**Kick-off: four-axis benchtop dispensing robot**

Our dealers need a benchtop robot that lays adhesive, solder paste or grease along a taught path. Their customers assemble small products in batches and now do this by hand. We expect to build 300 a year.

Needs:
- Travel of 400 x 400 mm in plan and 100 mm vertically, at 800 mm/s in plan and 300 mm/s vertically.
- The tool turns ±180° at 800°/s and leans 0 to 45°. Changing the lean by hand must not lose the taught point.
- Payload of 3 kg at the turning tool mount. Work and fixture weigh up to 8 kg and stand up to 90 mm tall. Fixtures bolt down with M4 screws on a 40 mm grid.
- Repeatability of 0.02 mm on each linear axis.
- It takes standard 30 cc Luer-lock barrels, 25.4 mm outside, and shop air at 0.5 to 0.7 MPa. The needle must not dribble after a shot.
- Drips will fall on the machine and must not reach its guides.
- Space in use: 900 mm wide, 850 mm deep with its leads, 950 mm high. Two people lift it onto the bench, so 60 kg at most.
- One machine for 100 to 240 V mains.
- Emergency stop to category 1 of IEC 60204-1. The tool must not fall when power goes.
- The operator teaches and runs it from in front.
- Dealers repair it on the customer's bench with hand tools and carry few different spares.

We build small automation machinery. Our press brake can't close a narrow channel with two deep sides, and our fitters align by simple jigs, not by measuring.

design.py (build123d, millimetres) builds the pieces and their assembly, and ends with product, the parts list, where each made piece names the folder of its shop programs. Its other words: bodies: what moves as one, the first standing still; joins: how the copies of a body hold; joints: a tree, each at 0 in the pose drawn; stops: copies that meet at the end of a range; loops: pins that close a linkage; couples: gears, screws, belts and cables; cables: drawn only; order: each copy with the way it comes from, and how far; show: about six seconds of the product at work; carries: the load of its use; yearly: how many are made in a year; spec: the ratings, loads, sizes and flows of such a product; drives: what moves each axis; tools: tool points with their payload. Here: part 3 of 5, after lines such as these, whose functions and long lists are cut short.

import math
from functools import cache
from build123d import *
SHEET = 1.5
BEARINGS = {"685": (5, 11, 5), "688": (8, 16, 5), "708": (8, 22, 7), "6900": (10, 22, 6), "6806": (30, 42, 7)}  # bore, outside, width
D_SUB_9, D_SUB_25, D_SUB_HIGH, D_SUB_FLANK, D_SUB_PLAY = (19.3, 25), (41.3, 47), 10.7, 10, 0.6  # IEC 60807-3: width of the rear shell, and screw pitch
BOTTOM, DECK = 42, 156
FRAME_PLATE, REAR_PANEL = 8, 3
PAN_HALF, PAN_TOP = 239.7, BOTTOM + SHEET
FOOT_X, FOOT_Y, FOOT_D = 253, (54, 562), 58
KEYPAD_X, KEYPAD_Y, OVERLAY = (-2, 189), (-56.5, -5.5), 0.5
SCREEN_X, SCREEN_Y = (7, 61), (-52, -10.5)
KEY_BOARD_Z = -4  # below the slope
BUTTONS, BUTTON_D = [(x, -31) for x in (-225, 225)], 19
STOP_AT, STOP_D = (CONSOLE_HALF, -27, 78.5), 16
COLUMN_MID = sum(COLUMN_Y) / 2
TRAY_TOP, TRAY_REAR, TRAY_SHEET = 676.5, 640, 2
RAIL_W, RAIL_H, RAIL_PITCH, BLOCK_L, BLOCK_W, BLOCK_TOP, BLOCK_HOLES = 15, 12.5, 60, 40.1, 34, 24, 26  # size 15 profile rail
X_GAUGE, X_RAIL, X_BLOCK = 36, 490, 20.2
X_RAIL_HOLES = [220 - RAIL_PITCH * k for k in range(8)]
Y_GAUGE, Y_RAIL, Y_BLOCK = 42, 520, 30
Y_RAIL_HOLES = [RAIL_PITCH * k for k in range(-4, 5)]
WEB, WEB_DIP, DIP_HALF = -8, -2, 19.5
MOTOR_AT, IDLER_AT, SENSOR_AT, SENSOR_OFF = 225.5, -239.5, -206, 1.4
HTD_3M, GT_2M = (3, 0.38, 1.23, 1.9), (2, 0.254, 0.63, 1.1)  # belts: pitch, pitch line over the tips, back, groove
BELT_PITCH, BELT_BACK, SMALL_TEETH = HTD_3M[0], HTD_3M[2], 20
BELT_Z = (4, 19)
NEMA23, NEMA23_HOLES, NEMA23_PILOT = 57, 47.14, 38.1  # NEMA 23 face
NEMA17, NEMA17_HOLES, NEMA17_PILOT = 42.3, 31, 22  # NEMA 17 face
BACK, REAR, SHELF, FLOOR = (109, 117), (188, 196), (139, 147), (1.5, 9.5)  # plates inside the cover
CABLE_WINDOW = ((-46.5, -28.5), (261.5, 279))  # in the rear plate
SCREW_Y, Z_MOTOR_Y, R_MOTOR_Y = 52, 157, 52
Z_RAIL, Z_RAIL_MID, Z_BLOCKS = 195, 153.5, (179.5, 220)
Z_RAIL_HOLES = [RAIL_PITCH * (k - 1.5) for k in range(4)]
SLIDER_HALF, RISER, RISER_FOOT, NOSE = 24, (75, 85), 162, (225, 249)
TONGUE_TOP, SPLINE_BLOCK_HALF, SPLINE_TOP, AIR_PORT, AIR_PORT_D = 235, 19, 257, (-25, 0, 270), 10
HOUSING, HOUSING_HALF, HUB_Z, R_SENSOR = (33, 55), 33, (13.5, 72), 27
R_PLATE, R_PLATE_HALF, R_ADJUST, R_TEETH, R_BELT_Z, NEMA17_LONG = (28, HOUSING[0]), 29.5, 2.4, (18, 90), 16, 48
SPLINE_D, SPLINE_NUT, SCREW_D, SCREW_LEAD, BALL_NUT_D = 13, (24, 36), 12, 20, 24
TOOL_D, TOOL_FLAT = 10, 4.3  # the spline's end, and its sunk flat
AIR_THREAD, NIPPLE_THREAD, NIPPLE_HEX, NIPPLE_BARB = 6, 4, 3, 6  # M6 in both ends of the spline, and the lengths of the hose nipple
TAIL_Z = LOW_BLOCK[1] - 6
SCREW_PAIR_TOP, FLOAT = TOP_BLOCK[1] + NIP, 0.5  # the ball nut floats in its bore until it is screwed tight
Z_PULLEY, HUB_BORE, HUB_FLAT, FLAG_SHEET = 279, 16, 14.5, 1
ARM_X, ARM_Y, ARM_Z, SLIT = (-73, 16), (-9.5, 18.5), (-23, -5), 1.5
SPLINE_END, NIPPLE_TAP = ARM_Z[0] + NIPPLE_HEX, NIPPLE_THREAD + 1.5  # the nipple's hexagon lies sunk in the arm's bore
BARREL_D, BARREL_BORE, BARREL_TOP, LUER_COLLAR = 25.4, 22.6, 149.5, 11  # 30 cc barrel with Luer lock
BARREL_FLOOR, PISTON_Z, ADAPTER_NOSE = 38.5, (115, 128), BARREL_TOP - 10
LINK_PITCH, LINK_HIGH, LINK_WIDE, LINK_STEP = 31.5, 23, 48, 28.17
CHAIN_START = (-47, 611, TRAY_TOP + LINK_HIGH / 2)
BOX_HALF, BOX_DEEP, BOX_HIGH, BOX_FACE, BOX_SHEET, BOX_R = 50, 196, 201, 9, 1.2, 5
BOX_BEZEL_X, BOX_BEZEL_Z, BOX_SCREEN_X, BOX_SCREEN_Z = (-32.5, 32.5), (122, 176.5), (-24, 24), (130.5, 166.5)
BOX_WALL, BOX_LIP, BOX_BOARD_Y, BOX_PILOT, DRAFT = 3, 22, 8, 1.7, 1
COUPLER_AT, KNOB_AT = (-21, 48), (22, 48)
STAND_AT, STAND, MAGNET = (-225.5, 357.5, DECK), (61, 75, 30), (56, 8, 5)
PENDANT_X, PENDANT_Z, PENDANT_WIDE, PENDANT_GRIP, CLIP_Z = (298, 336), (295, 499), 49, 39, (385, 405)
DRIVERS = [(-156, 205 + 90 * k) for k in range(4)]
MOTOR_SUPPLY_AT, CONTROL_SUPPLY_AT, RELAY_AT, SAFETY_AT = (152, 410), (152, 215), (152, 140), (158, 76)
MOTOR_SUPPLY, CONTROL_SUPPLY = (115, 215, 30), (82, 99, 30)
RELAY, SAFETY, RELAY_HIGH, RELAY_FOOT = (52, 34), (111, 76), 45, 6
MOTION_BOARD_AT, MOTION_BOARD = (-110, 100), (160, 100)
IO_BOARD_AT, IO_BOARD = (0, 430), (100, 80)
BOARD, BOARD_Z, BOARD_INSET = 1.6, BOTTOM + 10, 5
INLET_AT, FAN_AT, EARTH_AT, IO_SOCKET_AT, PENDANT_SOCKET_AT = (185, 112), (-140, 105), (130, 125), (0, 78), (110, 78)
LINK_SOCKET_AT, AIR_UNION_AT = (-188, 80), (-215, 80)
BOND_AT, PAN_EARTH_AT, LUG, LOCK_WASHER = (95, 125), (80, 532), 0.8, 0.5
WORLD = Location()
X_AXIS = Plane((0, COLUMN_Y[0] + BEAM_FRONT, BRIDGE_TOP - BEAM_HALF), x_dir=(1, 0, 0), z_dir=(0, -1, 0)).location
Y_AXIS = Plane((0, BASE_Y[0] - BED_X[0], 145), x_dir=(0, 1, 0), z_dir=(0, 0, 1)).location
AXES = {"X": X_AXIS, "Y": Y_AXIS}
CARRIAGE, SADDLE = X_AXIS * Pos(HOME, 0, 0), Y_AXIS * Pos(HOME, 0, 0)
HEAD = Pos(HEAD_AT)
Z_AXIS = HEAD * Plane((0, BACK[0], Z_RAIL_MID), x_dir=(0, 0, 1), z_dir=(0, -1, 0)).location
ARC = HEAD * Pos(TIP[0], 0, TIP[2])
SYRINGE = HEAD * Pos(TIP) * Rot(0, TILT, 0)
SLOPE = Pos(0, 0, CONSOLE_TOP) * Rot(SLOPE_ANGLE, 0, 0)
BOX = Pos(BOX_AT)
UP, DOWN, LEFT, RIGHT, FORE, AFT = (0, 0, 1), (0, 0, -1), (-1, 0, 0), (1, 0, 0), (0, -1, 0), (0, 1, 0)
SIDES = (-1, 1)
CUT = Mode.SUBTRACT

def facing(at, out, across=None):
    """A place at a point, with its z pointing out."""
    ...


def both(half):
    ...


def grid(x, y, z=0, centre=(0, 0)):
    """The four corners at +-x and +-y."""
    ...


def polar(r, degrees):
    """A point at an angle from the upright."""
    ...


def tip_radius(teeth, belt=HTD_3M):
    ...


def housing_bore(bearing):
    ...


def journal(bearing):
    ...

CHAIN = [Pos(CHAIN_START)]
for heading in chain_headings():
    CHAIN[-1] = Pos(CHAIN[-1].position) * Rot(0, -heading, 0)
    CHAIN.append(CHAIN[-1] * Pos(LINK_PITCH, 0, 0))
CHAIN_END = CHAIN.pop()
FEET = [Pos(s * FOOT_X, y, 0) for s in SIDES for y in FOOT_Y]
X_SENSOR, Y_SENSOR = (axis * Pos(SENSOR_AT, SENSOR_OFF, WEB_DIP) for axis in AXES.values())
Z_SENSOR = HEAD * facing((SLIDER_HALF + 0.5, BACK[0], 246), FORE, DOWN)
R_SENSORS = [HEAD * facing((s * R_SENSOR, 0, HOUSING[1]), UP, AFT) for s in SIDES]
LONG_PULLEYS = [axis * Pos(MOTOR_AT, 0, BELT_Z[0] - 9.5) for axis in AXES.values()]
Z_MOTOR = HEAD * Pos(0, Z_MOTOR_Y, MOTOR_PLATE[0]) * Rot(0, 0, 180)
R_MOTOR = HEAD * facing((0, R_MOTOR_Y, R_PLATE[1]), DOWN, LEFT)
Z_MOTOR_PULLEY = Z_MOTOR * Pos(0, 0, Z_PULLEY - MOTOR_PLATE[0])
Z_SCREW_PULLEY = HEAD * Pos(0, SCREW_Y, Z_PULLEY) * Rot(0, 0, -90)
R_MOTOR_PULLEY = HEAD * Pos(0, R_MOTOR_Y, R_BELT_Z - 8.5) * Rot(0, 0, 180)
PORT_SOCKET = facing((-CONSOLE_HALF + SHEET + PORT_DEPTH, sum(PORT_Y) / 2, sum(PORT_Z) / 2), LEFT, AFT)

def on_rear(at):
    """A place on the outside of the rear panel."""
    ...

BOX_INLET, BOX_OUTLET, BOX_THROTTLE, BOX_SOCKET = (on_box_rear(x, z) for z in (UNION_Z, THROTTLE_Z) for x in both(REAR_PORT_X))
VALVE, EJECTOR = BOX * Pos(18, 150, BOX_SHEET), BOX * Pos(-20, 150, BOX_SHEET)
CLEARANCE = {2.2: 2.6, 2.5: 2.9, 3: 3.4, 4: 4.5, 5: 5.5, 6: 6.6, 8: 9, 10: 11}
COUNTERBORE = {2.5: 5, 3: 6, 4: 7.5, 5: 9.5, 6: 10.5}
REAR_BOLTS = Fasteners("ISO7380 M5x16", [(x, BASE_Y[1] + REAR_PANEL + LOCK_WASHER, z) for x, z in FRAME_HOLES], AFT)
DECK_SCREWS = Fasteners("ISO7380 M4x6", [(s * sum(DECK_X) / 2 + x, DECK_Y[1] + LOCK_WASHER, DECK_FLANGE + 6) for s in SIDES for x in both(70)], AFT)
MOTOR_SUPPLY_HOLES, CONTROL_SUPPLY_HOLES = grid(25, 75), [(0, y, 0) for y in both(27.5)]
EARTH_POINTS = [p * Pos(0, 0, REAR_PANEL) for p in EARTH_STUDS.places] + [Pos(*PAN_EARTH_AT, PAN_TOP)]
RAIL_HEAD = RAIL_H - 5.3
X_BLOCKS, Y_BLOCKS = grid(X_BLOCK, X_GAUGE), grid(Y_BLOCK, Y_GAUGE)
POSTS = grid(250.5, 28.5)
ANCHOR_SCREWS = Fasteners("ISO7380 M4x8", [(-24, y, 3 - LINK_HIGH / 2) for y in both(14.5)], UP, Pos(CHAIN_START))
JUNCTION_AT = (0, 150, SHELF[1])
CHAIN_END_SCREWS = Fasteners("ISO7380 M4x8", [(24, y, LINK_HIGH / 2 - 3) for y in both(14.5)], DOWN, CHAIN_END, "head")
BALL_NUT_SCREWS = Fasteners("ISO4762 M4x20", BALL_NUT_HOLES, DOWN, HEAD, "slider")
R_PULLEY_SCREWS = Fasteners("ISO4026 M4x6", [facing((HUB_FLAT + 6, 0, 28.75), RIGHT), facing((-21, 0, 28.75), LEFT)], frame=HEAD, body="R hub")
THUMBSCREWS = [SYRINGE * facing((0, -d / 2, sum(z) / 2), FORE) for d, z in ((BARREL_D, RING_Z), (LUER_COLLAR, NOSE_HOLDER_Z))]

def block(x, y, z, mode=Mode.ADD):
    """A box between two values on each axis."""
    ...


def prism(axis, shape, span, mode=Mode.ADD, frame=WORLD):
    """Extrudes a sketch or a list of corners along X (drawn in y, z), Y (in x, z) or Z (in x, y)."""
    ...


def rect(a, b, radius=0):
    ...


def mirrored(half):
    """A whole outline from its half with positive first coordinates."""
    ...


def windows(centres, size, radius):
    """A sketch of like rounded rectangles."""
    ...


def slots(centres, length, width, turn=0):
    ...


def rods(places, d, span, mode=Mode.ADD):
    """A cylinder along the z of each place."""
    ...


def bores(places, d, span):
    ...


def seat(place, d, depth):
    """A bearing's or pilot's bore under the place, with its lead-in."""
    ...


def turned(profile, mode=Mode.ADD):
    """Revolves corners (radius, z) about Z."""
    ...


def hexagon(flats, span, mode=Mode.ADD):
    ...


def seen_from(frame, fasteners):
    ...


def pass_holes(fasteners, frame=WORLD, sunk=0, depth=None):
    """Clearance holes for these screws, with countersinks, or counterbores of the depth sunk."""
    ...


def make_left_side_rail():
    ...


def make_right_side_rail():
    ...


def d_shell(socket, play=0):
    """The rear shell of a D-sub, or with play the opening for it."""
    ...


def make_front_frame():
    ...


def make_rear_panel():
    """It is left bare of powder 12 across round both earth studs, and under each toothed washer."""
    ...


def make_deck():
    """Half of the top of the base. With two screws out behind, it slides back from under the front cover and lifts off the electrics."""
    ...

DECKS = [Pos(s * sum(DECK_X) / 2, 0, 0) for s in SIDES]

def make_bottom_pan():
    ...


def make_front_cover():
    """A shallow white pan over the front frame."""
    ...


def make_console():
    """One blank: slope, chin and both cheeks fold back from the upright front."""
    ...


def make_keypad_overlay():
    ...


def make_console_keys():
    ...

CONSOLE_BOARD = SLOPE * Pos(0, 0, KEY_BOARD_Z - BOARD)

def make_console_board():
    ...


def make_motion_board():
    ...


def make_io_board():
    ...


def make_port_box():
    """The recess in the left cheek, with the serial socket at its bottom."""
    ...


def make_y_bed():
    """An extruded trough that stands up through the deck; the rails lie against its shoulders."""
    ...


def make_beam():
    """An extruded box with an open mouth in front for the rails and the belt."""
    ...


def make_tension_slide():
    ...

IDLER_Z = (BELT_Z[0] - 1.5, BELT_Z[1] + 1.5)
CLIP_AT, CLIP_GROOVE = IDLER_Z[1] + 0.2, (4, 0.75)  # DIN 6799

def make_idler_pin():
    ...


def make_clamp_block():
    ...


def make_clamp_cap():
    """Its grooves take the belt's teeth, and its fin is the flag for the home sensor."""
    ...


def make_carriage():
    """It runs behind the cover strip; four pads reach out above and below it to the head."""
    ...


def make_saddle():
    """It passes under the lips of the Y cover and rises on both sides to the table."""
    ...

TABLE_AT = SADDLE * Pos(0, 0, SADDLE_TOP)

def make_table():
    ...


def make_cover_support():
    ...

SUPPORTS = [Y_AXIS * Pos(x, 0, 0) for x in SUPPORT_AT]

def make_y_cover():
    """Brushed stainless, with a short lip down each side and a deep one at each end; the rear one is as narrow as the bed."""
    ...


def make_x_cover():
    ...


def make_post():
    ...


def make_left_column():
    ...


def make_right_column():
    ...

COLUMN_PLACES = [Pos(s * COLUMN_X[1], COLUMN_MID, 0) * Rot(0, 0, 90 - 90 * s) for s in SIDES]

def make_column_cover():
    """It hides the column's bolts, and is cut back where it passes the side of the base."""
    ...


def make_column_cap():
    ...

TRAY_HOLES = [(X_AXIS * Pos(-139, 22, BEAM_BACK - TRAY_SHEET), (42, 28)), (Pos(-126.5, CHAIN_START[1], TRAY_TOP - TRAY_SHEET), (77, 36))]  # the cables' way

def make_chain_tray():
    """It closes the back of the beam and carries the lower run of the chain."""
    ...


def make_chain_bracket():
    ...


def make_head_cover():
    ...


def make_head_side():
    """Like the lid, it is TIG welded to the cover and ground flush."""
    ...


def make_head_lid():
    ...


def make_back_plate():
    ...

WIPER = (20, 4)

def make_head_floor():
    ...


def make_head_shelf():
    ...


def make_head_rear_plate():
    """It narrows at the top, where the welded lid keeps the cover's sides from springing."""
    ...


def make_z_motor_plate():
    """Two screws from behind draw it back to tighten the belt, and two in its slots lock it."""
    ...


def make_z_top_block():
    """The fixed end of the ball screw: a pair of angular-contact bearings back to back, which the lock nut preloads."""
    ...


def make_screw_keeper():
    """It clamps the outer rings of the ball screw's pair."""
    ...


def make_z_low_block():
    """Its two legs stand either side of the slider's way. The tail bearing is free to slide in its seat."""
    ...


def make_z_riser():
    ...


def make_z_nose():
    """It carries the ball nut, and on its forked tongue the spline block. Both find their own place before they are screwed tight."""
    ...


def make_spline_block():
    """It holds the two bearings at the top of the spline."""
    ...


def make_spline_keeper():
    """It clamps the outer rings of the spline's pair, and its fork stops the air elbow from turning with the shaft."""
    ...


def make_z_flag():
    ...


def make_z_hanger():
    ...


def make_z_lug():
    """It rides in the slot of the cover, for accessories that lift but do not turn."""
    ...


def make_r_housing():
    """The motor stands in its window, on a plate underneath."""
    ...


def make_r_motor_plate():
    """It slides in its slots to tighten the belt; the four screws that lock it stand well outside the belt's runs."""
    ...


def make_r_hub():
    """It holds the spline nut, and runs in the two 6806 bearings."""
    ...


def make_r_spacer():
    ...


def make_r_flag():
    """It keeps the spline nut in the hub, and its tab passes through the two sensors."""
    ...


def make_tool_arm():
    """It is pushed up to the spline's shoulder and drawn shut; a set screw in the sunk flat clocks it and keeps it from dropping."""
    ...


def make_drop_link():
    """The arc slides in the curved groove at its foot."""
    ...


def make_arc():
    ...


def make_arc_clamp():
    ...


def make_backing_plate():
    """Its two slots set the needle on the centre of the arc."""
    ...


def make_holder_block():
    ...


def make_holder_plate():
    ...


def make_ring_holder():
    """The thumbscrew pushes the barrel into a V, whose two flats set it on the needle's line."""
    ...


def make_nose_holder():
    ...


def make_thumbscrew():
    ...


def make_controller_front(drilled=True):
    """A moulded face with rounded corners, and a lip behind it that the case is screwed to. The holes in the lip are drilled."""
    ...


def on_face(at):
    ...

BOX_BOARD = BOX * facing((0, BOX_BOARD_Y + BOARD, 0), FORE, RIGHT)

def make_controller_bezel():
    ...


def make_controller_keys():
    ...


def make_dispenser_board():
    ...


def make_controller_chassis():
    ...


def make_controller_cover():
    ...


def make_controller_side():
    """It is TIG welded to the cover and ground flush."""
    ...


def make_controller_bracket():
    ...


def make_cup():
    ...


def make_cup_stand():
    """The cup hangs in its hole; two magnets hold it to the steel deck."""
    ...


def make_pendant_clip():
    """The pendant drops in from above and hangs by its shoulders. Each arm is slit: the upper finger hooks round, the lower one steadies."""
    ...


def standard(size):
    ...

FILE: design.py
@cache
def make_ring(number, outer):
    bore, outside, width = BEARINGS[number]
    split = round(bore + 0.32 * (outside - bore), 1) / 2
    edge, face, other = (outside / 2, outside / 2 - 0.15, split + 0.23) if outer else (bore / 2, bore / 2 + 0.15, split)
    with BuildPart() as ring:
        turned([(face, 0), (edge, 0.15), (edge, width - 0.15), (face, width), (other, width), (other, 0)])
    return ring.part


def make_idler_spacer():
    """It stands between the inner rings."""
    width = BEARINGS["685"][2]
    with BuildPart() as spacer:
        turned(rect((2.55, 3.4), (IDLER_Z[0] + width, IDLER_Z[1] - width)))
    return spacer.part


def make_e_clip():
    with BuildPart() as clip:
        turned(rect((2, 4.5), (0, 0.7)))
        prism("Z", [(0, -1.67), (1.2, -1.67), (5, -1.9), (5, 1.9), (1.2, 1.67), (0, 1.67)], (0, 0.7), CUT)
    return clip.part


RAIL_SECTION = mirrored([(7.5, 0), (7.5, 5.5), (5.5, 7), (5.5, 8.5), (7.5, 10), (7.5, RAIL_H)])


def make_rail(length, holes):
    with BuildPart() as rail:
        prism("X", RAIL_SECTION, both(length / 2))
        bores([Pos(x, 0) for x in holes], CLEARANCE[4], (0, RAIL_H))
        bores([Pos(x, 0) for x in holes], COUNTERBORE[4], (RAIL_HEAD, RAIL_H))
    return rail.part


def make_guide_block():
    with BuildPart() as runner:
        block(both(BLOCK_L / 2 - 8), both(BLOCK_W / 2), (4.5, BLOCK_TOP))
        block(both(BLOCK_L / 2), both(BLOCK_W / 2 - 0.5), (5, BLOCK_TOP - 0.5))  # end caps with wipers
        prism("X", mirrored([(7.55, 0), (7.55, 5.53), (5.55, 7.03), (5.55, 8.47), (7.55, 9.97), (7.55, RAIL_H + 0.05)]), both(BLOCK_L), CUT)
        bores([Pos(0, y) for y in both(BLOCK_HOLES / 2)], 4, (BLOCK_TOP - 6, BLOCK_TOP))
    return runner.part


def make_nema23(brake=False):
    half, holes = NEMA23 / 2, grid(NEMA23_HOLES / 2, NEMA23_HOLES / 2)
    with BuildPart() as motor:
        prism("Z", rect(both(half), both(half), 4), (-56, 0))
        prism("Z", windows([(1.15 * x, 1.15 * y) for x, y, _ in holes], (16, 16), 4), (-56, -5), CUT)
        rods([WORLD], NEMA23_PILOT, (0, 1.6))
        block((-half - 6, -half), both(8), (-54, -44))  # socket
        if brake:
            rods([WORLD], 50, (-91, -56))
        bores([Pos(at) for at in holes], CLEARANCE[4], (-5, 0))
        bores([WORLD], 8.1, (-52, 2))
        bores([WORLD], 35.4, (-46, -10))
    return motor.part


def make_nema17():
    half = NEMA17 / 2
    with BuildPart() as motor:
        prism("Z", mirrored([(half - 4, -half), (half, 4 - half), (half, half - 4), (half - 4, half)]), (-NEMA17_LONG, 0))
        rods([WORLD], NEMA17_PILOT, (0, 2))
        block((-half - 6, -half), both(8), (1 - NEMA17_LONG, 10 - NEMA17_LONG))  # socket
        bores([Pos(at) for at in grid(NEMA17_HOLES / 2, NEMA17_HOLES / 2)], 3, (-4.5, 0))
        bores([WORLD], 5.1, (3 - NEMA17_LONG, 2))
        bores([WORLD], 25.4, (8 - NEMA17_LONG, -8))
    return motor.part


def make_rotor(shaft, out, drum, span):
    with BuildPart() as rotor:
        rods([WORLD], shaft, (span[0] - 4, out))
        rods([WORLD], drum, span)
        block((shaft / 2 - 0.5, shaft), both(shaft), (3, out), CUT)
    return rotor.part


def pulley_teeth(teeth, span, profile=HTD_3M):
    r, groove = tip_radius(teeth, profile), profile[3]
    rods([WORLD], 2 * r, span)
    bores([Pos(*polar(r - groove / 6, 360 * k / teeth)) for k in range(teeth)], groove, span)


def make_pulley(bore, belt, hub, flanges=2, teeth=SMALL_TEETH, profile=HTD_3M):
    """The hub first."""
    top = hub + belt + 3
    with BuildPart() as pulley:
        pulley_teeth(teeth, (hub + 1, top), profile)
        rods([WORLD], 16, (0, hub))
        rods([WORLD, Pos(0, 0, belt + 2)][:flanges], 2 * round(tip_radius(teeth, profile) + 3), (hub, hub + 1))
        bores([WORLD], bore, (0, top))
        bores([facing((0, 0, hub / 2), way) for way in (RIGHT, AFT)], 4, (0, 8))
    return pulley.part


def make_idler():
    low, top = IDLER_Z
    with BuildPart() as idler:
        pulley_teeth(SMALL_TEETH, IDLER_Z)
        rods([Pos(0, 0, low), Pos(0, 0, top - 1)], 24, (0, 1))
        bores([WORLD], 9.6, IDLER_Z)
        for end in (facing((0, 0, low), DOWN), Pos(0, 0, top)):
            seat(end, housing_bore("685"), BEARINGS["685"][2])
    return idler.part


def make_large_pulley():
    """It has no flanges, so that the belt slides on from below."""
    low = HUB_Z[0]
    with BuildPart() as pulley:
        pulley_teeth(R_TEETH[1], (low, low + 12), GT_2M)
        rods([WORLD], 42, (low + 12, 32))
        rods([WORLD], 33.5, (32, HOUSING[0] + 2))  # bears on the lower inner ring
        bores([WORLD], 30.03, (low, HOUSING[1]))
        bores(seen_from(HEAD, R_PULLEY_SCREWS), 4, (-9, 1))
    return pulley.part


def make_belt(first, second, apart, width, profile=HTD_3M):
    radii = tip_radius(first, profile), tip_radius(second, profile)
    lean = math.degrees(math.asin((radii[0] - radii[1]) / apart))

    def loop(more):
        a, b = ([Vector(x, 0) + Vector(polar(r + more, angle)) for angle in angles] for x, r, angles in ((0, radii[0], (lean, -90, 180 - lean)), (apart, radii[1], (lean, 90, 180 - lean))))
        with BuildSketch() as sketch:
            with BuildLine():
                ThreePointArc(*a)
                ThreePointArc(*b)
                Line(a[0], b[0])
                Line(a[2], b[2])
            make_face()
        return sketch.sketch

    with BuildPart() as belt:
        prism("Z", loop(profile[2]), (0, width))
        prism("Z", loop(0), (0, width), CUT)
    return belt.part


def make_ball_screw():
    low, lock, top = TAIL_Z, SCREW_PAIR_TOP, Z_PULLEY + 19
    tail, head, r = journal("688") / 2, journal("708") / 2, SCREW_D / 2
    foot, neck = low + BEARINGS["688"][2], lock - 2 * BEARINGS["708"][2]
    with BuildPart() as screw:
        turned([(0, low), (tail - 0.4, low), (tail, low + 0.4), (tail, foot), (5, foot), (5, foot + 1.5), (r, foot + 1.5), (r, neck), (head, neck), (head, lock),
                (4, lock), (4, lock + 6), (3.5, lock + 6.5), (3, lock + 6.5), (3, top - 0.4), (2.6, top), (0, top)])
        block(both(3), (-3, -2.5), (Z_PULLEY, top), CUT)
    return screw.part


def make_ball_nut():
    low = NOSE[0] - 10
    with BuildPart() as nut:
        rods([Pos(0, SCREW_Y)], 40, (low, NOSE[0]))
        block(both(20), (SCREW_Y - 15, SCREW_Y + 15), (low, NOSE[0]), Mode.INTERSECT)
        rods([Pos(0, SCREW_Y)], BALL_NUT_D - 0.02, NOSE)
        bores([Pos(0, SCREW_Y)], SCREW_D + 0.1, (low, NOSE[1]))
        pass_holes(BALL_NUT_SCREWS, HEAD, depth=10)
    return nut.part


def make_lock_nut(d, nose, outside):
    with BuildPart() as nut:
        turned([(d / 2, 0), (nose / 2, 0), (nose / 2, 1), (outside / 2, 1), (outside / 2, 6), (d / 2, 6)])
        with PolarLocations(outside / 2, 4):
            Box(2.4, 3, 20, mode=CUT)
    return nut.part


def make_spline_shaft():
    """The tool's end has a shoulder and a sunk flat. The bore carries the air, and is tapped for the elbow above and the hose nipple below."""
    low, collar, shoulder, top = SPLINE_END, ARM_Z[1], NOSE[1] - 2 * BEARINGS["6900"][2], SPLINE_TOP
    end, r, neck, port = TOOL_D / 2, SPLINE_D / 2, journal("6900") / 2, AIR_THREAD / 2
    with BuildPart() as shaft:
        turned([(port, low), (end - 0.5, low), (end, low + 0.5), (end, collar), (r - 0.3, collar), (r, collar + 0.3), (r, shoulder), (neck, shoulder), (neck, NOSE[1]),
                (5, NOSE[1]), (5, top - 0.5), (4.5, top), (port, top), (port, top - 7), (2.5, top - 7), (2.5, low + NIPPLE_TAP), (port, low + NIPPLE_TAP)])
        bores([Pos(0, y) for y in both(r + 0.2)], 2.8, (collar, shoulder))
        block(both(end), (TOOL_FLAT, end), [sum(ARM_Z) / 2 + z for z in both(2.5)], CUT)
    return shaft.part


def make_hose_nipple():
    """Its gasket seals on the spline's end, and the hose to the barrel is pushed over its barb."""
    r, tip = AIR_THREAD / 2, -NIPPLE_HEX - NIPPLE_BARB
    with BuildPart() as nipple:
        turned([(0, tip), (1.2, tip), (1.6, tip + 3), (1.3, tip + 3), (1.3, -NIPPLE_HEX), (r, -NIPPLE_HEX), (r, NIPPLE_THREAD - 0.5), (r - 0.5, NIPPLE_THREAD), (0, NIPPLE_THREAD)])
        hexagon(8, (-NIPPLE_HEX, 0))
        bores([WORLD], 1.8, (tip, NIPPLE_THREAD))
    return nipple.part


def make_elbow_stem():
    """It turns with the spline, and its gasket seals on the spline's top."""
    with BuildPart() as stem:
        turned([(0, SPLINE_TOP - 5), (AIR_THREAD / 2, SPLINE_TOP - 5), (AIR_THREAD / 2, SPLINE_TOP), (3.5, SPLINE_TOP), (3.5, AIR_PORT[2] + 4), (0, AIR_PORT[2] + 4)])
        hexagon(10, (SPLINE_TOP, SPLINE_TOP + 4))
        bores([WORLD], 2.5, (SPLINE_TOP - 5, AIR_PORT[2] + 2))
        turned(rect((2.9, 3.5), [AIR_PORT[2] + z for z in both(2)]), CUT)  # the air goes round here
        bores([facing((0, 0, AIR_PORT[2]), LEFT)], 3, both(4))
    return stem.part


def make_air_elbow():
    port = [facing((0, 0, AIR_PORT[2]), LEFT)]
    with BuildPart() as elbow:
        rods([WORLD], 12, (SPLINE_TOP + 4.1, AIR_PORT[2] + 6))
        rods(port, AIR_PORT_D, (0, -AIR_PORT[0]))
        bores(port, 4, (0, -AIR_PORT[0]))
        bores([WORLD], 7.05, (SPLINE_TOP, AIR_PORT[2] + 4.1))
    return elbow.part


def make_spline_nut():
    span = (HUB_Z[1] - SPLINE_NUT[1], HUB_Z[1])
    with BuildPart() as nut:
        turned(rect((SPLINE_D / 2 + 0.05, SPLINE_NUT[0] / 2), span))
        rods([Pos(0, y) for y in both(SPLINE_D / 2 + 0.2)], 2.7, span)  # the two rows of balls
    return nut.part


def make_wiper():
    lip, rim = SPLINE_D / 2 - 0.15, WIPER[0] / 2 + 0.15
    with BuildPart() as wiper:
        turned([(lip, 0), (rim, 0), (rim, WIPER[1]), (8.5, WIPER[1]), (8.5, 1.5), (lip, 1)])
    return wiper.part


def make_sensor():
    with BuildPart() as sensor:
        block((-3, 12), both(6), (0, 3))
        block(both(3), both(6), (0, 14))
        block(both(3), both(2.5), (5, 14), CUT)
        bores([Pos(8, y) for y in both(3.1)], 3.2, (0, 3))
    return sensor.part


def link_plates(outer, inner, x):
    """The side plates of a chain link, thickened between two values of x: outer ones round its first pivot, inner ones with pins round its second."""
    r, half, wall = LINK_HIGH / 2, LINK_WIDE / 2, 2.4
    for s in SIDES:
        for wanted, y, pivot, other in ((outer, (half - wall, half), 0, LINK_PITCH), (inner, (half - 2 * wall - 0.2, half - wall - 0.2), LINK_PITCH, 0)):
            if wanted:
                way = 1 if pivot < other else -1
                with BuildSketch() as plate:
                    with Locations((pivot, 0)):
                        Circle(r)
                    Polygon(*[(pivot, -r), (other - way * 2.8, -r), (other - way * 5, r), (pivot, r)][::way], align=None)
                    with Locations((other, 0)):
                        Circle(r + 0.4, mode=CUT)
                prism("Y", plate.sketch, [s * v for v in y])
        block(x, (s * (half - 2 * wall - 0.2), s * half), both(r))
        if outer:
            bores([facing((0, 0, 0), (0, s, 0))], 6.2, (half - wall, half - 0.7))
        if inner:
            rods([facing((LINK_PITCH, 0, 0), (0, s, 0))], 6, (half - wall - 1, half - 0.8))


def make_chain_link():
    r, inside = LINK_HIGH / 2, LINK_WIDE / 2 - 5
    with BuildPart() as link:
        link_plates(True, True, (12, LINK_PITCH - 12))
        for z in ((-r, 2.5 - r), (r - 2.5, r)):
            block((12, 24), both(inside + 1), z)
    return link.part


def tie_comb(x, z):
    """The cables are tied to these teeth."""
    for y in (-16, -8, 0, 8, 16):
        block(x, (y - 2, y + 2), z)


def make_fixed_end():
    r = LINK_HIGH / 2
    with BuildPart() as end:
        link_plates(False, True, (12, LINK_PITCH - 12))
        block((0, LINK_PITCH - 12), both(LINK_WIDE / 2), (-r, 3 - r))
        tie_comb((-6, 0), (-r, 2 - r))
        pass_holes(ANCHOR_SCREWS, FIXED_END)
    return end.part


FIXED_END = Pos(CHAIN_START) * Pos(-LINK_PITCH, 0, 0)


def make_moving_end():
    r = LINK_HIGH / 2
    with BuildPart() as end:
        link_plates(True, False, (12, LINK_PITCH - 12))
        block((12, LINK_PITCH), both(LINK_WIDE / 2), (r - 3, r))
        tie_comb((LINK_PITCH, LINK_PITCH + 6), (r - 2, r))
        pass_holes(CHAIN_END_SCREWS, CHAIN_END)
    return end.part

def make_foot():
    r = FOOT_D / 2
    with BuildPart() as foot:
        turned([(0, 0), (r, 0, 1), (r, 11), (13, 26), (5, 26), (5, 58), (0, 58)])
        hexagon(13, (26, BOTTOM))
    return foot.part


def make_panel_nut(d, flats, high):
    with BuildPart() as nut:
        hexagon(flats, (0, high))
        bores([WORLD], d, (0, high))
    return nut.part


def make_push_button():
    with BuildPart() as button:
        turned([(0, -28), (7, -28), (7, -18), (BUTTON_D / 2, -18), (BUTTON_D / 2, 0), (11, 0), (11, 1), (8.3, 3), (7.8, 3), (7.8, 2), (7.5, 2), (7.5, 4.5, 0.8), (0, 4.5)])
    return button.part


def make_stop_button():
    with BuildPart() as stop:
        turned([(0, -12), (STOP_D / 2, -12), (STOP_D / 2, 0), (10, 0), (10, 12), (8, 12), (8, 22), (12.5, 22), (12.5, 31, 4), (0, 32)])
        rods([WORLD], 15, (-30, -12))  # two opening contacts
    return stop.part


def make_display(x, y, thick, glass):
    """Its glass stands in the window, and its frame lies behind the panel."""
    with BuildPart() as display:
        block((x[0] - 1.5, x[1] + 1.5), (y[0] - 1, y[1] + 1), (0, thick))
        prism("Z", rect((x[0] + 0.2, x[1] - 0.2), (y[0] + 0.2, y[1] - 0.2), 0.5), (thick, thick + glass))
    return display.part


def make_d_socket(size):
    mouth, holes = size[0] - 2.5, size[1]
    with BuildPart() as socket:
        prism("Z", rect(both(holes / 2 + 2.9), both(6.25), 1), (0, 1))
        prism("Z", mirrored([(mouth / 2, 3.9, 2), (mouth / 2 - 1.3, -3.9, 2)]), (1, 7))
        prism("Z", d_shell(size), (-9, 0))
        bores([Pos(x, 0) for x in both(holes / 2)], 3.1, (0, 1))
    return socket.part


def make_inlet():
    with BuildPart() as inlet:
        prism("Z", mirrored([(6, -25, 2), (25, -15, 2), (25, 15, 2), (6, 25, 2)]), (0, 3))
        prism("Z", rect(both(23.5), both(13.5), 1.5), (-30, 0))
        prism("Z", [(-20, -11), (-8, -11), (-4, -6), (-4, 6), (-8, 11), (-20, 11)], (-13, 3), CUT)  # IEC C14
        block((-2, 6), both(11), (3, 4))  # fuse drawer
        prism("Y", [(9, 3), (21, 3), (21, 7)], both(9))  # rocker
        bores([Pos(0, y) for y in both(20)], 3.4, (0, 3))
    return inlet.part


def make_fan():
    with BuildPart() as fan:
        prism("Z", rect(both(30), both(30), 4), (-15, 0))
        bores([WORLD], 57, (-15, 0))
        rods([WORLD], 26, (-14, -1))
        with Locations((0, 0, -7.5)):
            with PolarLocations(20.5, 7):
                Box(17, 12, 1.2, rotation=(35, 0, 0))
        bores([Pos(at) for at in grid(25, 25)], 4.3, (-15, 0))
    return fan.part


def make_bulkhead(outside, inside, bore):
    """An M12 fitting through a panel, with a hexagon on the outer face."""
    with BuildPart() as fitting:
        rods([WORLD], 12, (-inside, outside))
        hexagon(14, (0, 4))
        bores([WORLD], bore, (-inside, outside))
    return fitting.part


def make_round_socket():
    with BuildPart() as socket:
        rods([WORLD], 12, (-12, 12))
        hexagon(15, (0, 3))
        bores([WORLD], 9, (4, 12))
    return socket.part


def make_coupler():
    with BuildPart() as coupler:
        turned([(2, -14), (6, -14), (6, 0), (8.5, 0), (8.5, 2), (5.5, 2), (5.5, 8), (8, 8), (8, 17), (7, 18), (3.5, 18), (3.5, 8), (2, 8)])
        hexagon(14, (2, 6))
        bores([WORLD], 4, (0, 8))
    return coupler.part


GAUGE_PORT = facing((0, 15, -35), AFT)


def make_regulator():
    with BuildPart() as regulator:
        block(both(15), both(15), (-48, -BOX_WALL))
        rods([WORLD], 20, (-BOX_WALL, 4))
        rods([WORLD], 6, (4, 14))
        bores([facing((x, 0, -48), DOWN) for x in both(7)], 4, (-8, 0))
        bores([GAUGE_PORT], 5, (-6, 0))
    return regulator.part


def make_pressure_sensor():
    with BuildPart() as sensor:
        hexagon(12, (0, 14))
        rods([WORLD], 5, (-5, 0))  # M5
    return sensor.part


def make_throttle():
    """A needle valve through the panel: the knob outside, both ports inside."""
    with BuildPart() as throttle:
        block(both(9), both(6), (-16, -BOX_SHEET))
        turned([(0, -BOX_SHEET), (6, -BOX_SHEET), (6, 8), (2.5, 8), (2.5, 12), (5, 12), (5, 20), (0, 20)])
        bores([facing((x, 0, -16), DOWN) for x in both(4.5)], 4, (-8, 0))
    return throttle.part


def make_branch():
    """Its stem plugs into a push-in port, and gives two."""
    barrels = [Pos(0, y) for y in both(5)]
    with BuildPart() as branch:
        rods([WORLD], 4.04, (-10, 1))
        prism("Z", slots([(0, 0)], 10, 10, 90), (1, 23))
        bores([WORLD], 2.5, (-10, 6))
        block(both(1.25), both(5), (4, 6.5), CUT)
        bores(barrels, 4, (4, 23))
    return branch.part


def make_knob():
    with BuildPart() as knob:
        turned([(2.98, 4.5), (16.5, 4.5), (16.5, 25, 1), (0, 25), (0, 14), (2.98, 14)])
    return knob.part


def make_air_unit(coil):
    """The valve has its inlet in front, its outlet at the side and its exhaust behind; the ejector its inlet in front, its vacuum behind and a silencer on top."""
    with BuildPart() as unit:
        block(both(9), both(17), (0, 22))
        if coil:
            block(both(8), both(11), (22, 50))
            bores([facing((9, 0, 14), RIGHT)], 4, (-8, 0))
        else:
            rods([WORLD], 10, (22, 40))
        bores([facing((0, s * 17, 14), (0, s, 0)) for s in SIDES], 4, (-8, 0))
        bores([Pos(0, y) for y in both(10)], 3, (0, 6.5))
    return unit.part


def make_driver():
    with BuildPart() as driver:
        block(both(59), both(37.75), (0, 3))
        block(both(51), both(37.75), (3, 34))
        block((-45, -5), (37.75, 44), (14, 26))  # motor and supply plug
        block((10, 40), (37.75, 44), (14, 26))  # step and direction plug
        bores([Pos(x, 0) for x in both(56)], CLEARANCE[4], (0, 3))
    return driver.part


def make_supply(size, holes, d):
    with BuildPart() as supply:
        Box(*size, align=(Align.CENTER, Align.CENTER, Align.MIN))
        block(both(size[0] / 2 - 6), (size[1] / 2 - 14, size[1] / 2), (18, size[2]), CUT)  # terminals
        with Locations((0, -8, size[2])):
            with GridLocations(size[0] / 9, 1, 7, 1):
                Box(4, size[1] - 40, 2, mode=CUT)
        bores([Pos(at) for at in holes], d, (0, 6))
    return supply.part


def make_relay(size):
    """Its terminals are on top."""
    x, y = size[0] / 2, size[1] / 2
    with BuildPart() as relay:
        block(both(x + RELAY_FOOT + 5), both(17), (0, 3))
        block(both(x), both(y), (0, RELAY_HIGH))
        bores([Pos(at, 0) for at in both(x + RELAY_FOOT)], CLEARANCE[4], (0, 3))
    return relay.part


def make_junction():
    with BuildPart() as junction:
        block(both(47), (-20, 12), (0, 3))
        block(both(47), both(12), (3, 12))
        bores([Pos(x, -16) for x in both(12)], CLEARANCE[3], (0, 3))
    return junction.part


def make_earth_lug(d):
    with BuildPart() as lug:
        rods([WORLD], 2 * d, (0, LUG))
        block((0, 14), both(2), (0, LUG))
        bores([WORLD], d + 0.3, (0, LUG))
    return lug.part


def make_toothed_washer(d):
    with BuildPart() as washer:
        turned(rect((d / 2 + 0.15, d), (0, LOCK_WASHER)))
        with PolarLocations(d, 9):
            Box(2, 0.8, 2, mode=CUT)
    return washer.part


def make_grommet():
    """It lines the window in the head's rear plate, with its collar inside."""
    (left, right), (low, top) = CABLE_WINDOW
    with BuildPart() as grommet:
        prism("Y", rect((left - 0.15, right + 0.15), (low - 0.15, top + 0.15), 3), REAR)
        prism("Y", rect((left - 1, right + 1), (low - 1, top + 1), 4), (REAR[0] - 1, REAR[0]))
        prism("Y", rect((left + 0.8, right - 0.8), (low + 0.8, top - 0.8), 2.2), (REAR[0] - 1, REAR[1]), CUT)
    return grommet.part


def make_edging(size):
    """A rubber channel on the cut edge of a hole in the chain tray."""
    def shape(more):
        return windows([(0, 0)], (size[0] + 2 * more, size[1] + 2 * more), 6 + more)

    with BuildPart() as edging:
        prism("Z", shape(0.15), (0, TRAY_SHEET))
        for z in (-1, TRAY_SHEET):
            prism("Z", shape(1.2), (z, z + 1))
        prism("Z", shape(-1.2), (-1, TRAY_SHEET + 1), CUT)
    return edging.part


def oval(a, b):
    return slots([(0, 0)], a - b, b)


def make_barrel():
    r, bore, collar = BARREL_D / 2, BARREL_BORE / 2, LUER_COLLAR / 2
    with BuildPart() as barrel:
        prism("Z", oval(43, 27.5), (BARREL_TOP - 2.5, BARREL_TOP))
        turned([(0, 21), (2, 21), (2.2, 30), (4, 30), (4, 23), (collar, 23), (collar, 32), (r, 37.5), (r, BARREL_TOP), (0, BARREL_TOP)])
        turned([(0, 21), (1, 21), (1, 31.5), (bore, BARREL_FLOOR), (bore, BARREL_TOP), (0, BARREL_TOP)], CUT)
    return barrel.part


def make_piston():
    bore, (low, top) = BARREL_BORE / 2, PISTON_Z
    with BuildPart() as piston:
        turned([(0, low - 7), (bore + 0.02, low), (bore + 0.02, top), (bore - 1, top), (bore - 1, low + 0.6), (0, low - 5.7)])
    return piston.part


ADAPTER_RING = BARREL_TOP - 6


def make_adapter():
    """Its hooks turn under the ears of the barrel."""
    top = BARREL_TOP
    with BuildPart() as adapter:
        prism("Z", oval(47, 28), (top - 5, top + 6))
        for s in SIDES:
            block(both(24), (s * 10, s * 15), (top - 5, top), CUT)
        bores([WORLD], 43.4, (top - 2.7, top))
        bores([WORLD], 36, (top - 5, top))
        turned([(0, ADAPTER_NOSE), (11, ADAPTER_NOSE), (11, ADAPTER_RING - 1.3), (9.8, ADAPTER_RING - 1.3), (9.8, ADAPTER_RING + 1.3), (11, ADAPTER_RING + 1.3), (11, top + 6),
                (6, top + 6), (6, top + 10), (3.5, top + 10), (3.5, 173), (0, 173)])
        bores([WORLD], 4, (ADAPTER_NOSE, 173))
    return adapter.part


def make_o_ring():
    with BuildPart() as ring:
        Torus(10.7, 0.9)
    return ring.part


def make_needle_hub():
    with BuildPart() as hub:
        turned([(0.45, 12), (1.3, 12), (3, 17), (3, 22), (3.9, 24), (3.9, 28), (2.156, 28), (2, 21), (1, 19), (0.45, 18)])  # Luer 6%
    return hub.part


def make_needle():
    with BuildPart() as needle:
        turned(rect((0.3, 0.45), (0, 17)))
    return needle.part


def make_magnet():
    with BuildPart() as magnet:
        prism("Z", rect(both(MAGNET[0] / 2), both(MAGNET[1] / 2), 3), (0, MAGNET[2]))
    return magnet.part


def make_pendant():
    """It faces outward; the display is in its wide head and the keys in its grip."""
    (low, top), waist, thick = PENDANT_Z, CLIP_Z[1] - 1, PENDANT_X[1] - PENDANT_X[0]
    with BuildPart() as pendant:
        prism("X", mirrored([(PENDANT_GRIP, low, 6), (PENDANT_GRIP, waist), (PENDANT_WIDE, waist + 50 / 3, 12), (PENDANT_WIDE, top, 8)]), (0, thick))
        chamfer([edge for edge in pendant.edges() if abs(edge.center().X - thick / 2) > 1], 2)
        prism("X", rect(both(34), (435, 487), 3), (thick - 1, thick), CUT)
        prism("X", windows([(y, z) for y in (-21, -7, 7, 21) for z in range(308, 425, 15)], (12, 12), 2), (thick - 1.2, thick), CUT)
        prism("X", windows([(y, z) for y in (-21, -7, 7, 21) for z in range(308, 425, 15)], (10, 10), 1.5), (thick - 1.2, thick))
    return pendant.part


# ---------------------------------------------------------------- assembly

def placed(piece, places):
    return [place * piece for place in places]


def inside(place, wall):
    """The place of the nut behind a panel."""
    return place * Pos(0, 0, -wall) * Rot(180, 0, 0)


def under_heads(screws):
    return [place * Pos(0, 0, -LOCK_WASHER) for place in screws.places]


def on_axes(*at):
    return [axis * Pos(*at) for axis in AXES.values()]


BUTTON_PLACES, STOP_PLACE = [SLOPE * Pos(at) for at in BUTTONS], facing(STOP_AT, RIGHT)
UNIONS, ROUND_SOCKETS = [on_rear(AIR_UNION_AT), BOX_INLET, BOX_OUTLET], [on_rear(LINK_SOCKET_AT), BOX_SOCKET]
COUPLER, REGULATOR = BOX * on_face(COUPLER_AT), BOX * on_face(KNOB_AT)
PANEL_NUTS = [inside(UNIONS[0], REAR_PANEL), inside(ROUND_SOCKETS[0], REAR_PANEL), *[inside(at, BOX_SHEET) for at in (BOX_INLET, BOX_OUTLET, BOX_SOCKET)], inside(COUPLER, BOX_WALL), BOX_THROTTLE]
IDLER_BEARINGS = [axis * Pos(IDLER_AT, 0, z) for axis in AXES.values() for z in (IDLER_Z[0], IDLER_Z[1] - 5)]
SCREW_BEARINGS = [HEAD * Pos(0, SCREW_Y, SCREW_PAIR_TOP - z) for z in (14, 7)]
TAIL_BEARING = HEAD * Pos(0, SCREW_Y, TAIL_Z)
SPLINE_BEARINGS = [HEAD * Pos(0, 0, NOSE[1] - z) for z in (12, 6)]
HUB_BEARINGS = [HEAD * Pos(0, 0, HOUSING[1] - z) for z in (20, 7)]
ON_KEY_BOARD, ON_BOX_BOARD = SLOPE * Pos(0, 0, KEY_BOARD_Z), BOX_BOARD * Pos(0, 0, BOARD)
NEMA23_ROTOR, NEMA17_ROTOR = (35, (-45.9, -10.1)), (25, (8.1 - NEMA17_LONG, -8.1))

if __name__ == "__main__":
    assembly = Compound(children=[
        WORLD * make_left_side_rail(),  # Left side rail-1
        WORLD * make_right_side_rail(),  # Right side rail-1
        WORLD * make_front_frame(),  # Front frame-1
        WORLD * make_rear_panel(),  # Rear panel-1
        *placed(make_deck(), DECKS),  # Deck
        WORLD * make_bottom_pan(),  # Bottom pan-1
        WORLD * make_front_cover(),  # Front cover-1
        *placed(make_foot(), FEET),  # Foot
        WORLD * make_console(),  # Console-1
        SLOPE * make_keypad_overlay(),  # Keypad overlay-1
        ON_KEY_BOARD * make_console_keys(),  # Console keys-1
        ON_KEY_BOARD * make_display(SCREEN_X, SCREEN_Y, -KEY_BOARD_Z - SHEET, SHEET + OVERLAY),  # Console display-1
        CONSOLE_BOARD * make_console_board(),  # Console board-1
        *placed(make_push_button(), BUTTON_PLACES),  # Push button
        *placed(make_panel_nut(BUTTON_D, 22, 3), [inside(at, SHEET) for at in BUTTON_PLACES]),  # Push button nut
        STOP_PLACE * make_stop_button(),  # Emergency stop-1
        inside(STOP_PLACE, SHEET) * make_panel_nut(STOP_D, 19, 3),  # Emergency stop nut-1
        WORLD * make_port_box(),  # Port box-1
        *placed(make_d_socket(D_SUB_9), [PORT_SOCKET, on_rear(PENDANT_SOCKET_AT)]),  # Serial socket
        on_rear(IO_SOCKET_AT) * make_d_socket(D_SUB_25),  # IO socket-1
        on_rear(INLET_AT) * make_inlet(),  # Mains inlet-1
        on_rear(FAN_AT) * Pos(0, 0, -REAR_PANEL) * make_fan(),  # Fan-1
        *placed(make_earth_lug(4), [at * Pos(0, 0, LOCK_WASHER) for at in EARTH_POINTS]),  # Earth lug
        *placed(make_toothed_washer(4), EARTH_POINTS + under_heads(DECK_SCREWS)),  # Toothed washer
        *placed(make_toothed_washer(5), under_heads(REAR_BOLTS)),  # Toothed washer M5
        *placed(make_bulkhead(12, 12, 4), UNIONS),  # Air union
        *placed(make_round_socket(), ROUND_SOCKETS),  # Link socket
        *placed(make_panel_nut(12, 14, 3), PANEL_NUTS),  # Panel nut
        *placed(make_driver(), [Pos(*at, PAN_TOP) for at in DRIVERS]),  # Motor driver
        Pos(*MOTOR_SUPPLY_AT, PAN_TOP) * make_supply(MOTOR_SUPPLY, MOTOR_SUPPLY_HOLES, 4),  # Motor supply-1
        Pos(*CONTROL_SUPPLY_AT, PAN_TOP) * make_supply(CONTROL_SUPPLY, CONTROL_SUPPLY_HOLES, 3),  # Control supply-1
        Pos(*RELAY_AT, PAN_TOP) * make_relay(RELAY),  # Contactor-1
        Pos(*SAFETY_AT, PAN_TOP) * make_relay(SAFETY),  # Safety relay-1
        Pos(*MOTION_BOARD_AT, BOARD_Z) * make_motion_board(),  # Motion board-1
        Pos(*IO_BOARD_AT, BOARD_Z) * make_io_board(),  # IO board-1

        Y_AXIS * make_y_bed(),  # Y bed-1
        X_AXIS * make_beam(),  # Beam-1
        *placed(make_rail(X_RAIL, X_RAIL_HOLES), [X_AXIS * Pos(0, y) for y in both(X_GAUGE)]),  # X rail
        *placed(make_rail(Y_RAIL, Y_RAIL_HOLES), [Y_AXIS * Pos(0, y) for y in both(Y_GAUGE)]),  # Y rail
        *placed(make_guide_block(), [CARRIAGE * Pos(at) for at in X_BLOCKS]),  # X block
        *placed(make_guide_block(), [SADDLE * Pos(at) for at in Y_BLOCKS]),  # Y block
        *placed(make_nema23(), on_axes(MOTOR_AT, 0, WEB)),  # Axis motor
        *placed(make_rotor(8, 28, *NEMA23_ROTOR), on_axes(MOTOR_AT, 0, WEB)),  # Axis rotor
        *placed(make_pulley(8, 15, 8, flanges=1), LONG_PULLEYS),  # Axis pulley
        *placed(make_belt(SMALL_TEETH, SMALL_TEETH, MOTOR_AT - IDLER_AT, 15), on_axes(IDLER_AT, 0, BELT_Z[0])),  # Axis belt
        *placed(make_tension_slide(), AXES.values()),  # Tension slide
        *placed(make_idler_pin(), on_axes(IDLER_AT, 0, 0)),  # Idler pin
        *placed(make_idler(), on_axes(IDLER_AT, 0, 0)),  # Idler
        *placed(make_ring("685", False), IDLER_BEARINGS),  # Idler bearing inner
        *placed(make_ring("685", True), IDLER_BEARINGS),  # Idler bearing outer
        *placed(make_idler_spacer(), on_axes(IDLER_AT, 0, 0)),  # Idler spacer
        *placed(make_e_clip(), on_axes(IDLER_AT, 0, CLIP_AT)),  # E-clip
        *placed(make_clamp_block(), [CARRIAGE, SADDLE]),  # Belt clamp
        *placed(make_clamp_cap(), [CARRIAGE, SADDLE]),  # Belt clamp cap
        *placed(make_sensor(), [X_SENSOR, Y_SENSOR, Z_SENSOR, *R_SENSORS]),  # Home sensor
        CARRIAGE * make_carriage(),  # Carriage-1
        SADDLE * make_saddle(),  # Saddle-1
        TABLE_AT * make_table(),  # Table-1
        *placed(make_cover_support(), SUPPORTS),  # Cover support
        Y_AXIS * make_y_cover(),  # Y cover-1
        X_AXIS * make_x_cover(),  # X cover-1
        *placed(make_post(), [X_AXIS * Pos(at) for at in POSTS]),  # Cover post

        WORLD * make_left_column(),  # Left column-1
        WORLD * make_right_column(),  # Right column-1
        *placed(make_column_cover(), COLUMN_PLACES),  # Column cover
        *placed(make_column_cap(), COLUMN_PLACES),  # Column cap
        WORLD * make_chain_tray(),  # Chain tray-1
        TRAY_HOLES[0][0] * make_edging(TRAY_HOLES[0][1]),  # Lower grommet-1
        TRAY_HOLES[1][0] * make_edging(TRAY_HOLES[1][1]),  # Upper grommet-1
        FIXED_END * make_fixed_end(),  # Chain fixed end-1
        *placed(make_chain_link(), CHAIN),  # Chain link
        CHAIN_END * make_moving_end(),  # Chain moving end-1
        HEAD * make_chain_bracket(),  # Chain bracket-1

        HEAD * make_head_cover(),  # Head cover-1
        HEAD * make_head_side(),  # Head side-1
        HEAD * make_head_lid(),  # Head lid-1
        HEAD * make_back_plate(),  # Back plate-1
        HEAD * make_head_floor(),  # Head floor-1
        HEAD * make_head_shelf(),  # Head shelf-1
        HEAD * make_head_rear_plate(),  # Head rear plate-1
        HEAD * make_grommet(),  # Grommet-1
        HEAD * Pos(JUNCTION_AT) * make_junction(),  # Junction block-1
        Z_AXIS * make_rail(Z_RAIL, Z_RAIL_HOLES),  # Z rail-1
        *placed(make_guide_block(), [Z_AXIS * Pos(z - Z_RAIL_MID, 0) for z in Z_BLOCKS]),  # Z block
        HEAD * make_z_motor_plate(),  # Z motor plate-1
        Z_MOTOR * make_nema23(brake=True),  # Z motor-1
        Z_MOTOR * make_rotor(8, 26, *NEMA23_ROTOR),  # Z rotor-1
        Z_MOTOR_PULLEY * make_pulley(8, 9, 7, flanges=1),  # Z motor pulley-1
        Z_SCREW_PULLEY * make_pulley(6, 9, 7),  # Z screw pulley-1
        HEAD * Pos(0, SCREW_Y, Z_PULLEY + 8.5) * Rot(0, 0, 90) * make_belt(SMALL_TEETH, SMALL_TEETH, Z_MOTOR_Y - SCREW_Y, 9),  # Z belt-1
        HEAD * make_z_top_block(),  # Z top block-1
        HEAD * make_screw_keeper(),  # Screw keeper-1
        HEAD * make_z_low_block(),  # Z low block-1
        HEAD * Pos(0, SCREW_Y) * make_ball_screw(),  # Ball screw-1
        HEAD * make_ball_nut(),  # Ball nut-1
        *placed(make_ring("708", False), SCREW_BEARINGS),  # Screw bearing inner
        *placed(make_ring("708", True), SCREW_BEARINGS),  # Screw bearing outer
        TAIL_BEARING * make_ring("688", False),  # Tail bearing inner-1
        TAIL_BEARING * make_ring("688", True),  # Tail bearing outer-1
        HEAD * Pos(0, SCREW_Y, SCREW_PAIR_TOP) * make_lock_nut(8, 12, 16),  # Screw lock nut-1
        HEAD * make_z_riser(),  # Z riser-1
        HEAD * make_z_nose(),  # Z nose-1
        HEAD * make_spline_block(),  # Spline block-1
        HEAD * make_spline_keeper(),  # Spline keeper-1
        HEAD * make_z_flag(),  # Z flag-1
        HEAD * make_z_hanger(),  # Z hanger-1
        HEAD * make_z_lug(),  # Z lug-1
        HEAD * make_spline_shaft(),  # Spline shaft-1
        HEAD * make_spline_nut(),  # Spline nut-1
        *placed(make_ring("6900", False), SPLINE_BEARINGS),  # Spline bearing inner
        *placed(make_ring("6900", True), SPLINE_BEARINGS),  # Spline bearing outer
        HEAD * Pos(0, 0, NOSE[1]) * make_lock_nut(10, 13.5, 18),  # Spline lock nut-1
        HEAD * make_elbow_stem(),  # Air elbow stem-1
        HEAD * make_air_elbow(),  # Air elbow-1
        HEAD * Pos(0, 0, SPLINE_END) * make_hose_nipple(),  # Hose nipple-1
        HEAD * Pos(0, 0, FLOOR[1] - WIPER[1]) * make_wiper(),  # Wiper-1
        HEAD * make_r_housing(),  # R housing-1
        HEAD * make_r_hub(),  # R hub-1
        *placed(make_ring("6806", False), HUB_BEARINGS),  # Hub bearing inner
        *placed(make_ring("6806", True), HUB_BEARINGS),  # Hub bearing outer
        HUB_BEARINGS[0] * Pos(0, 0, BEARINGS["6806"][2]) * make_r_spacer(),  # R spacer-1
        HEAD * make_r_flag(),  # R flag-1
        HEAD * make_r_motor_plate(),  # R motor plate-1
        R_MOTOR * make_nema17(),  # R motor-1
        R_MOTOR * make_rotor(5, 24, *NEMA17_ROTOR),  # R rotor-1
        R_MOTOR_PULLEY * make_pulley(5, 9, 7, teeth=R_TEETH[0], profile=GT_2M),  # R motor pulley-1
        HEAD * make_large_pulley(),  # R hub pulley-1
        HEAD * Pos(0, 0, R_BELT_Z) * Rot(0, 0, 90) * make_belt(*R_TEETH[::-1], R_MOTOR_Y, 9, GT_2M),  # R belt-1

        HEAD * make_tool_arm(),  # Tool arm-1
        HEAD * make_drop_link(),  # Drop link-1
        ARC * make_arc(),  # Arc-1
        ARC * make_arc_clamp(),  # Arc clamp-1
        SYRINGE * make_backing_plate(),  # Backing plate-1
        SYRINGE * make_holder_block(),  # Holder block-1

        SYRINGE * make_holder_plate(),  # Holder plate-1
        SYRINGE * make_ring_holder(),  # Ring holder-1
        SYRINGE * make_nose_holder(),  # Nose holder-1
        *placed(make_thumbscrew(), THUMBSCREWS),  # Thumbscrew
        SYRINGE * make_barrel(),  # Barrel-1
        SYRINGE * make_piston(),  # Piston-1
        SYRINGE * make_adapter(),  # Barrel adapter-1
        SYRINGE * Pos(0, 0, ADAPTER_RING) * make_o_ring(),  # Adapter O-ring-1
        SYRINGE * make_needle_hub(),  # Needle hub-1
        SYRINGE * make_needle(),  # Needle-1

        WORLD * make_controller_bracket(),  # Controller bracket-1
        BOX * make_controller_chassis(),  # Controller chassis-1
        BOX * make_controller_cover(),  # Controller cover-1
        BOX * make_controller_side(),  # Controller side-1
        BOX * make_controller_front(),  # Controller front-1
        BOX * on_face((0, 0)) * make_controller_bezel(),  # Controller bezel-1
        ON_BOX_BOARD * make_controller_keys(),  # Controller keys-1
        ON_BOX_BOARD * make_display(BOX_SCREEN_X, BOX_SCREEN_Z, BOX_BOARD_Y - BOX_WALL, BOX_WALL + OVERLAY),  # Controller display-1
        BOX_BOARD * make_dispenser_board(),  # Dispenser board-1
        COUPLER * make_coupler(),  # Air coupler-1
        REGULATOR * make_regulator(),  # Regulator-1
        REGULATOR * make_panel_nut(20, 23, 3.5),  # Regulator nut-1
        REGULATOR * make_knob(),  # Regulator knob-1
        REGULATOR * GAUGE_PORT * make_pressure_sensor(),  # Pressure sensor-1
        BOX_THROTTLE * make_throttle(),  # Suck-back throttle-1
        *placed(make_branch(), [inside(at, 12) for at in (BOX_INLET, BOX_OUTLET)]),  # Air branch
        VALVE * make_air_unit(coil=True),  # Dispense valve-1
        EJECTOR * make_air_unit(coil=False),  # Vacuum ejector-1

        Pos(STAND_AT) * make_cup_stand(),  # Cup stand-1
        *placed(make_magnet(), [Pos(STAND_AT) * Pos(0, y) for y in both(STAND[1] / 2 - 7.5)]),  # Magnet
        Pos(STAND_AT) * Pos(0, 0, MAGNET[2]) * make_cup(),  # Purge cup-1
        WORLD * make_pendant_clip(),  # Pendant clip-1
        Pos(PENDANT_X[0], COLUMN_MID, 0) * make_pendant(),  # Teach pendant-1

        *standard("ISO4762 M2.5x12"),  # Cap screw M2.5x12
        *standard("ISO4762 M3x6"),  # Cap screw M3x6
        *standard("ISO4762 M3x10"),  # Cap screw M3x10
        *standard("ISO4762 M3x30"),  # Cap screw M3x30
        *standard("ISO4762 M4x8"),  # Cap screw M4x8
        *standard("ISO4762 M4x10"),  # Cap screw M4x10
        *standard("ISO4762 M4x12"),  # Cap screw M4x12
        *standard("ISO4762 M4x14"),  # Cap screw M4x14
        *standard("ISO4762 M4x16"),  # Cap screw M4x16
        *standard("ISO4762 M4x20"),  # Cap screw M4x20
        *standard("ISO4762 M4x25"),  # Cap screw M4x25
        *standard("ISO4762 M4x40"),  # Cap screw M4x40
        *standard("ISO4762 M5x14"),  # Cap screw M5x14
        *standard("ISO4762 M5x16"),  # Cap screw M5x16
        *standard("ISO4762 M5x20"),  # Cap screw M5x20
        *standard("ISO4762 M5x35"),  # Cap screw M5x35
        *standard("ISO4762 M6x25"),  # Cap screw M6x25
        *standard("ISO4017 M4x25"),  # Hex bolt M4x25
        *standard("ISO7380 M2.5x12"),  # Button screw M2.5x12
        *standard("ISO7380 M3x5"),  # Button screw M3x5
        *standard("ISO7380 M3x6"),  # Button screw M3x6
        *standard("ISO7380 M3x8"),  # Button screw M3x8
        *standard("ISO7380 M3x10"),  # Button screw M3x10
        *standard("ISO7380 M3x12"),  # Button screw M3x12
        *standard("ISO7380 M4x6"),  # Button screw M4x6
        *standard("ISO7380 M4x8"),  # Button screw M4x8
        *standard("ISO7380 M4x10"),  # Button screw M4x10
        *standard("ISO7380 M4x16"),  # Button screw M4x16
        *standard("ISO7380 M4x25"),  # Button screw M4x25
        *standard("ISO7380 M5x8"),  # Button screw M5x8
        *standard("ISO7380 M5x16"),  # Button screw M5x16
        *standard("ISO10642 M2.5x8"),  # Countersunk screw M2.5x8
        *standard("ISO10642 M3x10"),  # Countersunk screw M3x10
        *standard("ISO10642 M3x40"),  # Countersunk screw M3x40
        *standard("ISO10642 M4x14"),  # Countersunk screw M4x14
        *standard("ISO10642 M8x20"),  # Countersunk screw M8x20
        *standard("ISO4026 M4x4"),  # Set screw M4x4
        *standard("ISO4026 M4x5"),  # Set screw M4x5
        *standard("ISO4026 M4x6"),  # Set screw M4x6
        *standard("ISO4026 M4x12"),  # Set screw M4x12
        *standard("TAPPING 2.2x6.5"),  # Tapping screw 2.2x6.5
        *standard("SCREWLOCK M3x5"),  # Jack screw M3x5
        *standard("ISO4032 M4"),  # Nut M4
        *standard("ISO2338 4x12"),  # Dowel 4x12
        *standard("ISO2338 4x16"),  # Dowel 4x16
        *standard("CLINCH M3"),  # Clinch nut M3
        *standard("CLINCH M4"),  # Clinch nut M4
        *standard("STANDOFF M3x4"),  # Standoff M3x4
        *standard("STANDOFF M3x10"),  # Standoff M3x10
        *standard("STUD M4x12"),  # Stud M4x12
        *standard("FOOT 10x3"),  # Buffer 10x3
        *standard("FOOT 10x6"),  # Buffer 10x6
        *standard("FOOT 12x11"),  # Buffer 12x11
        *standard("FOOT 12x20"),  # Buffer 12x20
    ])


# ---------------------------------------------------------------- product

EXTRUDED, PLATE, STEEL, STAINLESS = "aluminium 6063-T6", "aluminium 6061-T6", "steel DC01", "stainless steel 304"
GREY, WHITE, BLACK, BRIGHT = "#4f4f50 paint", "#f4f4f4 paint", "#1c1c1c paint", "#c9cacc anodised aluminium"


def made(material, finish, *names):
    return {name: {"folder": name.lower().replace(" ", "_"), "material": material, "finish": finish} for name in names}


def bought(what, grams, finish, material=None, threads=None):
    words = {"bought": what, "grams": grams, "finish": finish, "material": material, "threads": threads}
    return {word: value for word, value in words.items() if value}


def xyz(place):
    return [round(v, 3) for v in place.position]


def way(place, local=UP):
    return [round(v, 4) for v in (place * Pos(local)).position - place.position]


def male(d, pitch, low, top):
    return [{"male": True, "d": d, "pitch": pitch, "from": [0, 0, low], "to": [0, 0, top]}]
